Subject: Replacement cold-side stem for a two-handle faucet

Hello,

We sell spares to plumbers' merchants. One two-handle faucet is still in many kitchens, and its cold tap drips once the old stem has worn. We need a new compression stem: the screw-in unit that the handle turns to press a rubber washer onto the seat in the faucet body. We expect to sell 50,000 a year. These spares sell on price, so it has to be cheap to make.

The body has a 3/4-20 UNEF thread. Its flat mouth has a seal recess 20 mm across and 3 mm deep. The seat's rim lies 15.3 mm below that face. Its opening is 8 mm wide for the first 4 mm, then 6.4 mm. The handle has a 16-point V serration, 9.0 mm over the points, 7.6 mm at the roots and 7.8 mm long, and an 8-32 screw. With the tap shut, the stem's end must stand 21.6 mm above the face. The handle's skirt leaves 28 mm clear. The tap shuts anticlockwise, seen from above.

From shut, we want full flow within 200 degrees of turn. The tap must still shut when the washer has worn by 1 mm. Turning it against full pressure should take no more than 15 N at the end of the 40 mm handle, yet a setting must stay put. Rough users will put 125 N there, either way, or push the stem's end sideways with 150 N. The stem must never blow out when opened.

Plumbers will fit it with a 16 mm or 5/8 inch spanner, at about 20 N m. Owners should be able to change the washer with a screwdriver, using an ordinary size 00 (12.7 mm) flat washer and an 8-32 screw.

It works in drinking water at 5 to 71 °C and up to 8.6 bar. Wetted metal may hold at most 0.25% lead. What shows under the handle should stay bright.

Regards,
Purchasing, faucet spares

# The design

**What the faucet fixes, and what it leaves me**

The faucet fixes both ends of the stem. Shut, the splined end stands 21.6 mm above the body's face and the washer meets the seat 15.3 mm below it, so end to washer face is 36.9 mm. I choose what lies between: how a turn becomes lift, where the water is sealed, and what stops the stem.

The loads are these. 125 N on a 40 mm handle is 5 N m. Pressure of 8.6 bar pushes up on whatever piston I seal. The plumber's 20 N m goes through the outer piece only.

I use two main pieces: a bonnet that screws into the body and acts as a nut, and a spindle that turns and travels in it. A washer carrier kept from turning would rub the rubber less, but it needs another piece and a guide. At this price I let the washer turn with the spindle.

**Full flow in half a turn**

The washer's screw has a domed head that dips into the seat, so the real passage is the ring between dome and rim. With 3 mm of lift the closest gap is about 2.3 mm at a mean diameter of 6.8 mm: π × 6.8 × 2.3 ≈ 49 mm². The 6.4 mm bore below has 32 mm², so the bore governs the flow.

A single-start thread of 3 mm pitch lifts only 1.67 mm in the allowed 200 degrees. That leaves about 27 mm² and chokes the tap. I take two starts at 3 mm pitch, a lead of 6 mm, and get 3 mm in half a turn. One start at 6 mm pitch would lift as much, but with the same ridge it has half the flank area. The thread is left-hand, because anticlockwise has to drive the spindle down.

The spindle's thread is a stub trapezoid, 12.4 mm over the crests and 10.3 mm at the root. The bonnet's runs from 10.6 to 12.7 mm, which leaves 0.15 mm a side. The mean contact diameter is 11.5 mm, the lead angle 9.4 degrees and the friction angle about 4.7 degrees when greased. Ignoring friction at the washer, 5 N m gives 5000 / (5.75 × tan 14.2°) ≈ 3.4 kN. Shut, 7.2 mm of full thread is engaged: π × 11.5 × 0.9 × 7.2 / 3 ≈ 78 mm², or 44 MPa. Fully open it is 4.4 mm, or about 72 MPa. C69300 rod yields at 200 MPa or more, so it carries both.

**Keeping the thread dry**

A seal above the thread could sit on a 9 mm shaft and cut the pressure's thrust to 55 N, but the thread would then run in water and lose its grease. I put the O-ring below the thread, on a 12.9 mm piston in a 13.0 mm bore. The thrust is 0.86 × π/4 × 13² = 114 N. A 9 x 2.5 ring on a 9.0 mm floor has 2.0 mm of radial room, so it is squeezed 20%. It fills 74% of the 3.3 mm groove.

The steep lead has a price: the greased thread does not lock by itself. At friction 0.08 the 114 N turns the spindle back with 114 × 5.75 × tan 4.7° ≈ 54 N mm. I estimate the ring's drag at 70 N mm, still to be tested. So the ring also has to hold the setting.

**Stopping the stem**

Closing ends at the seat. For opening, a clip would be one more piece. Instead, the spindle widens below the piston in a 30 degree cone to a 14.7 mm foot, which meets a matching cone in the bonnet's mouth. The foot cannot pass the 13.0 mm bore, so pressure cannot blow the spindle out. The same cone leads the O-ring in at assembly. With the unit out of the faucet, the spindle screws out at the bottom.

**The joint with the body**

The bonnet seats on a 22.3 mm shoulder. Below it, a 17 x 1.8 O-ring lies in a 17.2 mm undercut, and the 20 mm recess squeezes it 22%. The undercut is the weak section in fitting, with 2.1 mm of wall over the bore. At friction 0.15, 20 N m pulls with about 6 kN on π/4 × (17.2² − 13²) ≈ 100 mm², or 60 MPa. The wall also bends, so its corners are rounded to 1 mm.

The spanner takes two flats, 15.8 mm apart, on an 18.5 mm round head. A 16 mm hexagon needs the same 18.5 mm over its corners and three times as many flats to mill. A 24.4 mm flange lies above the shoulder. In 25 mm bar that leaves 0.3 mm a side to turn off. A 24.9 mm flange would leave 0.05, and its rim might keep some drawn skin under the chrome.

**Washer and screw**

The spindle's foot has a cup 13.0 mm wide and 1.3 mm deep. The fitted washer is 13.2 mm, so the rim grips it, and a 12.7 mm spare drops in. It is 3 mm thick and stands out 1.7 mm. A slotted 8-32 screw draws its 7.3 mm head 0.4 mm into the rubber and clears the seat's opening by 0.35 mm a side. As the tap shuts, the seat drags the washer in the direction that undoes this screw, so it gets low-strength thread locker.

**Materials and making**

Common leaded free-cutting brass fails the lead limit. Brass C260 has practically no lead, but it cuts less cleanly and can lose zinc in aggressive water. So the two turned pieces, bonnet and spindle, are lead-free, dezincification-resistant C69300 rod. Only the screw, which is not cut from bar, is C260.

At 50,000 a year, bonnet and spindle are turned from bar. Forging would still leave every thread and bore to cut. The bonnet's flats are milled, and it is tumbled and chrome plated. The spindle's splines are milled, with a 7.4 mm neck for the cutter to run out in, below the 7.6 mm spline root. A 3.2 mm relief ends the drive thread. The spindle is chrome plated too, because its end shows above the bonnet when the tap is open, and bare brass would dull. The plating adds about 0.01 mm a side, so the spindle is cut that much under size, and its splines come to the handle's 9.0 and 7.6 mm once plated. The washer is punched from EPDM sheet and the screw cold-headed from wire. The two EPDM O-rings are bought in stock sizes.

**Putting it together**

Washer and screw go into the spindle first. The small O-ring is stretched over a sleeve from the splined end. Thread, bore and ring get silicone grease, and the spindle goes into the bonnet from below, splines first, and is screwed up to its stop. The outer O-ring goes on last.

**Check against the request**

- Body, handle and stem height: met. The splined end stands 9.9 mm above the bonnet when shut, and the bonnet 11.7 mm above the face. Its thread is 3/4-20 UNEF.
- Skirt: met, 24.4 mm in 28.
- Full flow: met at 180 degrees.
- Washer worn by 1 mm: not yet shown. It meets the seat at 240 degrees, and the O-ring's groove stays in the bore to 260. Only 0.3 mm of travel is left for the seat's bite, so whether a rough hand then pushes the ring out of its bore is to be tested. The groove must sit higher on the piston to leave more.
- Turning force: to be tested, with plated spindles. About 165 N mm for the thread and an estimated 95 for the ring under pressure make 6.5 N at the handle, but the washer's rub on the seat comes on top as the tap shuts.
- Holding a setting: to be tested, also with plated spindles. At friction 0.05, or with a tired ring, a part-open tap with its outlet blocked could creep open. At 0.05 the thrust's 74 N mm beats the ring's 70, so the ring needs more squeeze.
- 125 N on the handle: the spindle's neck, 7.4 mm outside and 4.17 inside, sees 70 MPa of shear and 32 of bending, together 125 MPa against the rod's 200. Met there. The bonnet's undercut, which takes part of the 3.4 kN on top of the fitting pull, its thin mouth, spread by the cone when the tap is opened hard, and the washer's life are to be tested.
- 150 N sideways: met in the neck, where 150 × 9.1 mm gives 38 MPa of bending. The undercut's extra 11 MPa counts with the fitting.
- Blow-out: met by the cone.
- Fitting at 20 N m: to be tested. I estimate that the undercut's skin first yields at about 30 N m, and at 20 to 24 with a slippery thread. That leaves no margin for the handle's pull, so the wall must grow before release, over a smaller bore and drive thread.
- Spanner and spare washer: met, by 15.8 mm flats and a 13.0 mm cup. The pack must ask for thread locker on a new screw.
- 8.6 bar: met in the metal, with 0.86 × 6.5 / 2.1 ≈ 2.7 MPa of hoop stress. Drip-tightness is to be tested.
- 5 to 71 °C: EPDM suits it. Zinc loss in the C260 screw is to be tested. If it shows, the screw needs a resistant alloy.
- Lead: met. C69300 holds at most 0.09% and C260 0.07%.
- Drinking water: still open for rubber, grease and thread locker, which need approved grades.
- Bright outside: met. Bonnet and spindle are both chromed, and the flange's rim is turned clear of the bar's skin. How long the chrome lasts on the rubbing drive thread, whose top shows when the tap is open, is to be tested.
- Cost: not costed. Milling the splines is the first place to look for savings.

design.py (build123d, millimetres) builds the pieces and their assembly, and ends with product, the parts list, where each made piece names the folder of its shop programs. Its other words: bodies: what moves as one, the first standing still; joins: how the copies of a body hold; joints: a tree, each at 0 in the pose drawn; holds_by: the pair that keeps a setting, or hand, or load; stops: copies that meet at the end of a range; order: each copy with the way it comes from, and how far; show: about six seconds of the product at work; stands: false if it is held, hung or bolted down; mounted: what a wall, door or bench holds; comes_out: pulls right out; part_of: the larger machine; yearly: how many are made in a year; spec: the ratings, loads, sizes and flows of such a product; lead: screwed in along its way.

FILE: design.py
from math import radians, tan

from build123d import *


ROD = "brass C69300"  # lead-free, dezincification-resistant and free-cutting, for the turned pieces
BRASS = "brass C260"
EDGE = 0.2  # broken edges

# Bonnet: z runs from its top face toward the seat
BONNET_L = 20.6
HEAD_D, HEAD_L = 18.5, 5.1
HEAD_FACE_D, HEAD_CHAMFER, HEAD_BACK_CHAMFER = 15.2, 0.8, 0.6
FLATS = 15.8  # for a 5/8 in or 16 mm spanner
MARK_Z, MARK_R, MARK_DEPTH = 2.4, 0.5, 0.15  # ring groove round the head
NECK_D, NECK_CHAMFER = 15.2, 0.3
FLANGE_D, FLANGE_Z = 24.4, 8.4  # turned clear of the skin of 25 mm bar
SHOULDER_D, SHOULDER_Z, SHOULDER_R = 22.3, 9.8, 0.4
UNDERCUT_D, UNDERCUT_Z, UNDERCUT_R = 17.2, 11.7, 1.0  # fitted with 20 N m, its rounded wall first yields at about 30
MOUNT_D, MOUNT_PITCH, MOUNT_Z = 18.95, 1.27, 13.9  # 3/4-20 UNEF, class 2A once plated, into the faucet body
MOUNT_ROOT_D, MOUNT_TIP, MOUNT_ANGLE, MOUNT_CHAMFER = 17.55, 0.3, 60, 0.9
MOUNT_BACK_Z = MOUNT_Z + (MOUNT_D - UNDERCUT_D) / 2
MOUNT_GROOVE_Z = 12.7  # where its groove would pass the +x side
BORE_D, BORE_Z = 13.0, 9.5  # sealing bore
MOUTH_D, MOUTH_ANGLE = 15.0, 30  # its cone leads the O-ring in, and is the back seat that ends the opening
MOUTH_SLOPE = 2 * tan(radians(MOUTH_ANGLE))  # diameter per length
MOUTH_Z = BONNET_L - (MOUTH_D - BORE_D) / MOUTH_SLOPE

# Drive thread: stub trapezoidal form, two starts, left hand
DRIVE_D, DRIVE_ROOT_D = 12.4, 10.3
DRIVE_PITCH, STARTS, DRIVE_ANGLE = 3.0, 2, 30
DRIVE_TIP = 1.2  # width of the groove's floor
LEAD = STARTS * DRIVE_PITCH
NUT_D, NUT_ROOT_D, NUT_TIP = 10.6, 12.7, 1.3  # female thread in the bonnet
NUT_L, NUT_CHAMFER = BORE_Z - (BORE_D - NUT_D) / 2, 1.1

# Spindle: z runs from its splined end toward the seat. Outer sizes are once plated; it is cut 0.01 a side smaller
SPINDLE_L = 35.2
STAND_OUT = 12.9  # above the bonnet, fully open
SPLINES, SPLINE_D, SPLINE_ROOT_D, SPLINE_L, SPLINE_ANGLE = 16, 9.0, 7.6, 7.8, 90  # 16-point V serration for the handle
TIP_D, TIP_L = 6.6, 1.4
STEM_D, STEM_END, CONE_L = 7.4, 9.1, 1.7
GROOVE_Z = 12.1  # where a groove of the drive thread passes the +x side
NUT_GROOVE_Z = GROOVE_Z - STAND_OUT + DRIVE_PITCH / 2  # the same in the bonnet
PISTON_D, PISTON_Z = BORE_D - 0.1, STAND_OUT + BORE_Z + 0.3  # clear of the bore's end
FOOT_D = 14.7
BACK_Z, FOOT_Z = (STAND_OUT + MOUTH_Z + (d - BORE_D) / MOUTH_SLOPE for d in (PISTON_D, FOOT_D))  # cone on the back seat
RELIEF_D, RELIEF_L = 10.1, 3.2  # run-out of the drive thread
RELIEF_Z, RELIEF_CHAMFER = PISTON_Z - RELIEF_L, (DRIVE_D - RELIEF_D) / 2
GLAND_D, GLAND_W, GLAND_Z = 9.0, 3.3, PISTON_Z + 1.4  # O-ring groove
CUP_D, CUP_DEPTH = 13.0, 1.3  # grips the washer's rim; a spare of trade size 00 (12.7) drops in
CUP_Z = SPINDLE_L - CUP_DEPTH
TAP_D, TAP_PITCH = 4.166, 0.794  # 8-32 UNC, for the handle screw and the washer screw
TAP_DRILL, DRILL_POINT, SINK_D = 3.45, 118, 4.6
POINT_L = TAP_DRILL / 2 / tan(radians(DRILL_POINT / 2))
HANDLE_TAP, HANDLE_HOLE = 10.5, 13.0
WASHER_TAP, WASHER_HOLE = 10.0, 12.5

# Flat faucet washer, 85 Shore A, and its screw
WASHER_D = 13.2
WASHER_T, WASHER_HOLE_D = 3.0, 4.2
SQUEEZE = 0.4  # the screw's head is drawn this far into the washer
SCREW_HEAD_D, SCREW_HEAD_H, SCREW_RIM = 7.3, 2.3, 0.8
SCREW_Z = CUP_Z + WASHER_T - SQUEEZE
SCREW_L, SCREW_POINT, SCREW_PLAIN = 9.5, 0.5, 1.6
SLOT_W, SLOT_DEPTH = 1.3, 1.5  # No. 8 slot of ASME B18.6.3, for a 1.2 blade

# O-rings: bore, cord. Both are drawn at their free size
BONNET_RING = (17, 1.8)  # a recess of 20 in the faucet body squeezes it 22%
SPINDLE_RING = (9, 2.5)  # squeezed 20%: greased, its drag of 70 N mm holds a setting against the 54 that 8.6 bar gives

AXIS_Z = FLANGE_D / 2
FLAT_TURN = 16
STROKE = 180  # a new washer meets the faucet's seat, whose mouth is 8 or wider to clear the screw
WORN_STROKE = 260  # with a worn washer; the O-ring is still in its bore


def rim(builder, d, z):
    """The circular edge of diameter d at height z."""
    return builder.edges().filter_by(GeomType.CIRCLE).filter_by(lambda e: abs(2 * e.radius - d) + abs(e.arc_center.Z - z) < 0.001)


def helical_grooves(floor_d, crest_d, tip, angle, lead, pitch, z_first, z_last):
    """One turn of a thread's groove, repeated at each pitch; a negative lead is left-handed."""
    mouth_d = crest_d + (crest_d - floor_d) / 10
    mouth = tip + abs(mouth_d - floor_d) * tan(radians(angle / 2))
    with BuildPart() as turn:
        with BuildLine():
            Helix(abs(lead), abs(lead), floor_d / 2, lefthand=lead < 0)
        with BuildSketch(Plane.XZ):
            Polygon((floor_d / 2, -tip / 2), (mouth_d / 2, -mouth / 2), (mouth_d / 2, mouth / 2), (floor_d / 2, tip / 2), align=None)
        sweep(is_frenet=True)
    return [Pos(0, 0, z_first + k * pitch) * turn.part for k in range(int((z_last - z_first) / pitch) + 1)]


def tapped_hole(thread_l, hole_l):
    """A blind, countersunk 8-32 hole from z = 0 upward."""
    with BuildPart() as hole:
        with BuildSketch(Plane.XZ):
            Polygon((0, 0), (SINK_D / 2, 0), (TAP_D / 2, (SINK_D - TAP_D) / 2), (TAP_D / 2, thread_l),
                    (TAP_DRILL / 2, thread_l), (TAP_DRILL / 2, hole_l), (0, hole_l + POINT_L), align=None)
        revolve(axis=Axis.Z)
    return hole.part


def make_bonnet():
    grooves = helical_grooves(NUT_ROOT_D, NUT_D, NUT_TIP, DRIVE_ANGLE, -LEAD, DRIVE_PITCH, NUT_GROOVE_Z - 3 * DRIVE_PITCH, BORE_Z + DRIVE_PITCH / 2)
    grooves += helical_grooves(MOUNT_ROOT_D, MOUNT_D, MOUNT_TIP, MOUNT_ANGLE, MOUNT_PITCH, MOUNT_PITCH, MOUNT_GROOVE_Z, BONNET_L + MOUNT_PITCH)
    with BuildPart() as bonnet:
        with BuildSketch(Plane.XZ):  # head, neck, flange, shoulder, undercut, mounting thread and bores
            Polygon((NUT_D / 2, 0), (HEAD_FACE_D / 2, 0), (HEAD_D / 2, HEAD_CHAMFER), (HEAD_D / 2, HEAD_L),
                    (NECK_D / 2, HEAD_L), (NECK_D / 2, FLANGE_Z), (FLANGE_D / 2, FLANGE_Z), (FLANGE_D / 2, SHOULDER_Z),
                    (SHOULDER_D / 2, SHOULDER_Z), (SHOULDER_D / 2, UNDERCUT_Z), (UNDERCUT_D / 2, UNDERCUT_Z),
                    (UNDERCUT_D / 2, MOUNT_Z), (MOUNT_D / 2, MOUNT_BACK_Z), (MOUNT_D / 2, BONNET_L),
                    (MOUTH_D / 2, BONNET_L), (BORE_D / 2, MOUTH_Z), (BORE_D / 2, BORE_Z), (NUT_D / 2, NUT_L), align=None)
            with Locations((HEAD_D / 2 + MARK_R - MARK_DEPTH, MARK_Z)):
                Circle(MARK_R, mode=Mode.SUBTRACT)
        revolve(axis=Axis.Z)
        chamfer(rim(bonnet, HEAD_D, HEAD_L), HEAD_BACK_CHAMFER)
        chamfer(rim(bonnet, NECK_D, FLANGE_Z), NECK_CHAMFER)
        fillet(rim(bonnet, SHOULDER_D, SHOULDER_Z), SHOULDER_R)
        fillet(rim(bonnet, UNDERCUT_D, UNDERCUT_Z) + rim(bonnet, UNDERCUT_D, MOUNT_Z), UNDERCUT_R)
        chamfer(rim(bonnet, FLANGE_D, FLANGE_Z) + rim(bonnet, FLANGE_D, SHOULDER_Z) + rim(bonnet, SHOULDER_D, UNDERCUT_Z), EDGE)
        chamfer(rim(bonnet, MOUNT_D, BONNET_L), MOUNT_CHAMFER)
        chamfer(rim(bonnet, NUT_D, 0), NUT_CHAMFER)
        with BuildSketch():  # spanner flats
            with GridLocations(FLATS + HEAD_D, 0, 2, 1):
                Rectangle(HEAD_D, HEAD_D)
        extrude(amount=HEAD_L, mode=Mode.SUBTRACT)
        for groove in grooves:
            add(groove, mode=Mode.SUBTRACT)
    return bonnet.part


def make_spindle():
    grooves = helical_grooves(DRIVE_ROOT_D, DRIVE_D, DRIVE_TIP, DRIVE_ANGLE, -LEAD, DRIVE_PITCH, GROOVE_Z - 3 * DRIVE_PITCH, RELIEF_Z)
    holes = [tapped_hole(HANDLE_TAP, HANDLE_HOLE), Pos(0, 0, CUP_Z) * Rot(180, 0, 0) * tapped_hole(WASHER_TAP, WASHER_HOLE)]
    with BuildPart() as spindle:
        with BuildSketch(Plane.XZ):  # head, neck, drive thread and relief
            Polygon((0, 0), (TIP_D / 2, 0), (SPLINE_D / 2, TIP_L), (SPLINE_D / 2, SPLINE_L), (STEM_D / 2, SPLINE_L),
                    (STEM_D / 2, STEM_END), (DRIVE_D / 2, STEM_END + CONE_L), (DRIVE_D / 2, RELIEF_Z - RELIEF_CHAMFER),
                    (RELIEF_D / 2, RELIEF_Z), (RELIEF_D / 2, PISTON_Z), (0, PISTON_Z), align=None)
        revolve(axis=Axis.Z)
        chamfer(rim(spindle, SPLINE_D, SPLINE_L), EDGE)
        for groove in grooves:
            add(groove, mode=Mode.SUBTRACT)
        with BuildSketch():  # V splines
            depth = (SPLINE_D - SPLINE_ROOT_D) / 2
            width = depth * tan(radians(SPLINE_ANGLE / 2))
            with PolarLocations(SPLINE_ROOT_D / 2, SPLINES):
                Polygon((0, 0), (depth, -width), (depth, width), align=None)
        extrude(amount=SPLINE_L, mode=Mode.SUBTRACT)
        with BuildSketch(Plane.XZ):  # piston with the O-ring groove, and foot with the washer cup
            Polygon((0, PISTON_Z), (PISTON_D / 2, PISTON_Z), (PISTON_D / 2, GLAND_Z), (GLAND_D / 2, GLAND_Z),
                    (GLAND_D / 2, GLAND_Z + GLAND_W), (PISTON_D / 2, GLAND_Z + GLAND_W), (PISTON_D / 2, BACK_Z),
                    (FOOT_D / 2, FOOT_Z), (FOOT_D / 2, SPINDLE_L), (CUP_D / 2, SPINDLE_L), (CUP_D / 2, CUP_Z), (0, CUP_Z), align=None)
        revolve(axis=Axis.Z)
        chamfer([e for z in (PISTON_Z, GLAND_Z, GLAND_Z + GLAND_W) for e in rim(spindle, PISTON_D, z)], EDGE)
        chamfer(rim(spindle, FOOT_D, SPINDLE_L) + rim(spindle, CUP_D, SPINDLE_L), EDGE)
        add(holes, mode=Mode.SUBTRACT)
    return spindle.part


def make_seat_washer():
    with BuildPart() as washer:
        with BuildSketch():
            Circle(WASHER_D / 2)
            Circle(WASHER_HOLE_D / 2, mode=Mode.SUBTRACT)
        extrude(amount=WASHER_T)
    return washer.part


def make_washer_screw():
    with BuildPart() as screw:
        with BuildSketch(Plane.XZ):
            with BuildLine():
                Polyline((0, SCREW_HEAD_H), (0, -SCREW_L), (TAP_D / 2, -SCREW_L), (TAP_D / 2, 0), (SCREW_HEAD_D / 2, 0), (SCREW_HEAD_D / 2, SCREW_RIM))
                TangentArc((0, SCREW_HEAD_H), (SCREW_HEAD_D / 2, SCREW_RIM), tangent=(1, 0))
            make_face()
        revolve(axis=Axis.Z)
        chamfer(rim(screw, TAP_D, -SCREW_L), SCREW_POINT)
        with BuildSketch(Plane.XY.offset(SCREW_HEAD_H)):  # driver slot
            Rectangle(SCREW_HEAD_D, SLOT_W)
        extrude(amount=-SLOT_DEPTH, mode=Mode.SUBTRACT)
    return screw.part


def make_o_ring(bore, cord):
    with BuildPart() as ring:
        Torus((bore + cord) / 2, cord / 2)
    return ring.part


def on_axis(x, turn=0):
    return Pos(x, 0, AXIS_Z) * Rot(turn, 0, 0) * Rot(0, 90, 0)


if __name__ == "__main__":
    assembly = Compound(children=[
        on_axis(0, FLAT_TURN) * make_bonnet(),  # Bonnet-1
        on_axis(-STAND_OUT, FLAT_TURN) * make_spindle(),  # Spindle-1
        on_axis(CUP_Z - STAND_OUT) * make_seat_washer(),  # Seat washer-1
        on_axis(SCREW_Z - STAND_OUT) * make_washer_screw(),  # Washer screw-1
        on_axis((UNDERCUT_Z + MOUNT_Z) / 2) * make_o_ring(*BONNET_RING),  # Bonnet O-ring-1
        on_axis(GLAND_Z + GLAND_W / 2 - STAND_OUT) * make_o_ring(*SPINDLE_RING),  # Spindle O-ring-1
    ])


def thread(male, d, pitch, z0, z1):
    return {"male": male, "d": d, "pitch": pitch, "from": [0, 0, z0], "to": [0, 0, z1]}


product = {
    "name": "Compression faucet stem",
    "yearly": 50000,
    "part_of": "two-handle faucet",
    "stands": False,
    "mounted": ["Bonnet-1"],
    "pieces": {
        "Bonnet": {"folder": "bonnet", "material": ROD, "finish": "chrome",
                   "threads": [thread(True, MOUNT_D, MOUNT_PITCH, BONNET_L, MOUNT_Z)]},
        "Spindle": {"folder": "spindle", "material": ROD, "finish": "chrome",
                    "threads": [thread(False, TAP_D, TAP_PITCH, 0, HANDLE_TAP), thread(False, TAP_D, TAP_PITCH, CUP_Z, CUP_Z - WASHER_TAP)]},
        "Seat washer": {"folder": "seat_washer", "material": "rubber EPDM", "finish": "black rubber"},
        "Washer screw": {"folder": "washer_screw", "material": BRASS, "finish": "brass",
                         "threads": [thread(True, TAP_D, TAP_PITCH, -SCREW_L, -SCREW_PLAIN)]},
        "Bonnet O-ring": {"bought": "ORING %gx%g EPDM 70 Shore A" % BONNET_RING, "material": "rubber EPDM"},
        "Spindle O-ring": {"bought": "ORING %gx%g EPDM 80 Shore A" % SPINDLE_RING, "material": "rubber EPDM"},
    },
    "bodies": {"bonnet": ["Bonnet-1", "Bonnet O-ring-1"],
               "spindle": ["Spindle-1", "Seat washer-1", "Washer screw-1", "Spindle O-ring-1"]},
    # Low-strength thread locker for drinking water: the seat drags the washer the way that would undo the screw
    "joins": [["Washer screw-1", "Spindle-1", "glue"]],
    # Turning anticlockwise, seen from the handle, drives the washer toward the seat, which is the closing stop.
    # Out of the faucet the spindle turns on, and leaves its thread after about two turns
    "joints": [{"name": "shut", "type": "screw", "on": "bonnet", "moves": "spindle", "at": [0, 0, AXIS_Z], "axis": [-1, 0, 0],
                "pitch": -LEAD, "range": [0, WORN_STROKE], "comes_out": True, "holds_by": ["Spindle O-ring-1", "Bonnet-1"]}],
    "stops": [{"joint": "shut", "at": 0, "between": ["Spindle-1", "Bonnet-1"]}],
    "order": [
        {"put": ["Bonnet-1"]},
        {"group": "stem", "steps": [
            {"put": ["Spindle-1"]},
            {"put": ["Seat washer-1"], "from": [1, 0, 0], "travel": 10},
            {"put": ["Washer screw-1"], "from": [1, 0, 0], "travel": 15},
            {"put": ["Spindle O-ring-1"], "from": [-1, 0, 0], "travel": 32}]},  # stretched over a sleeve
        # Drive thread, bore and ring get a stiff silicone faucet grease for drinking water
        {"put": ["@stem"], "path": [[2.5 * LEAD, 0, 0], [20, 0, 0]], "lead": -LEAD, "at": [0, 0, AXIS_Z]},
        {"put": ["Bonnet O-ring-1"], "from": [1, 0, 0], "travel": 18},  # stretched over a cone
    ],
    "show": [{"move": {"shut": STROKE}, "seconds": 2}, {"move": {"shut": 0}, "seconds": 2},
             {"move": {"shut": STROKE / 2}, "seconds": 1}, {"move": {"shut": 0}, "seconds": 1}],
    "spec": {"size": [SCREW_Z + SCREW_HEAD_H, FLANGE_D, FLANGE_D], "grams": 51,
             "mates": [["Bonnet-1", "3/4-20"], ["Spindle-1", "8-32"]],
             "loads": [{"in": "Bonnet-1", "bar": 8.6}, {"joint": "shut", "newton_metres": 5},
                       {"on": "Spindle-1", "newtons": 150, "way": [0, 0, -1], "at": [TIP_L - STAND_OUT, 0, AXIS_Z]}]},
}
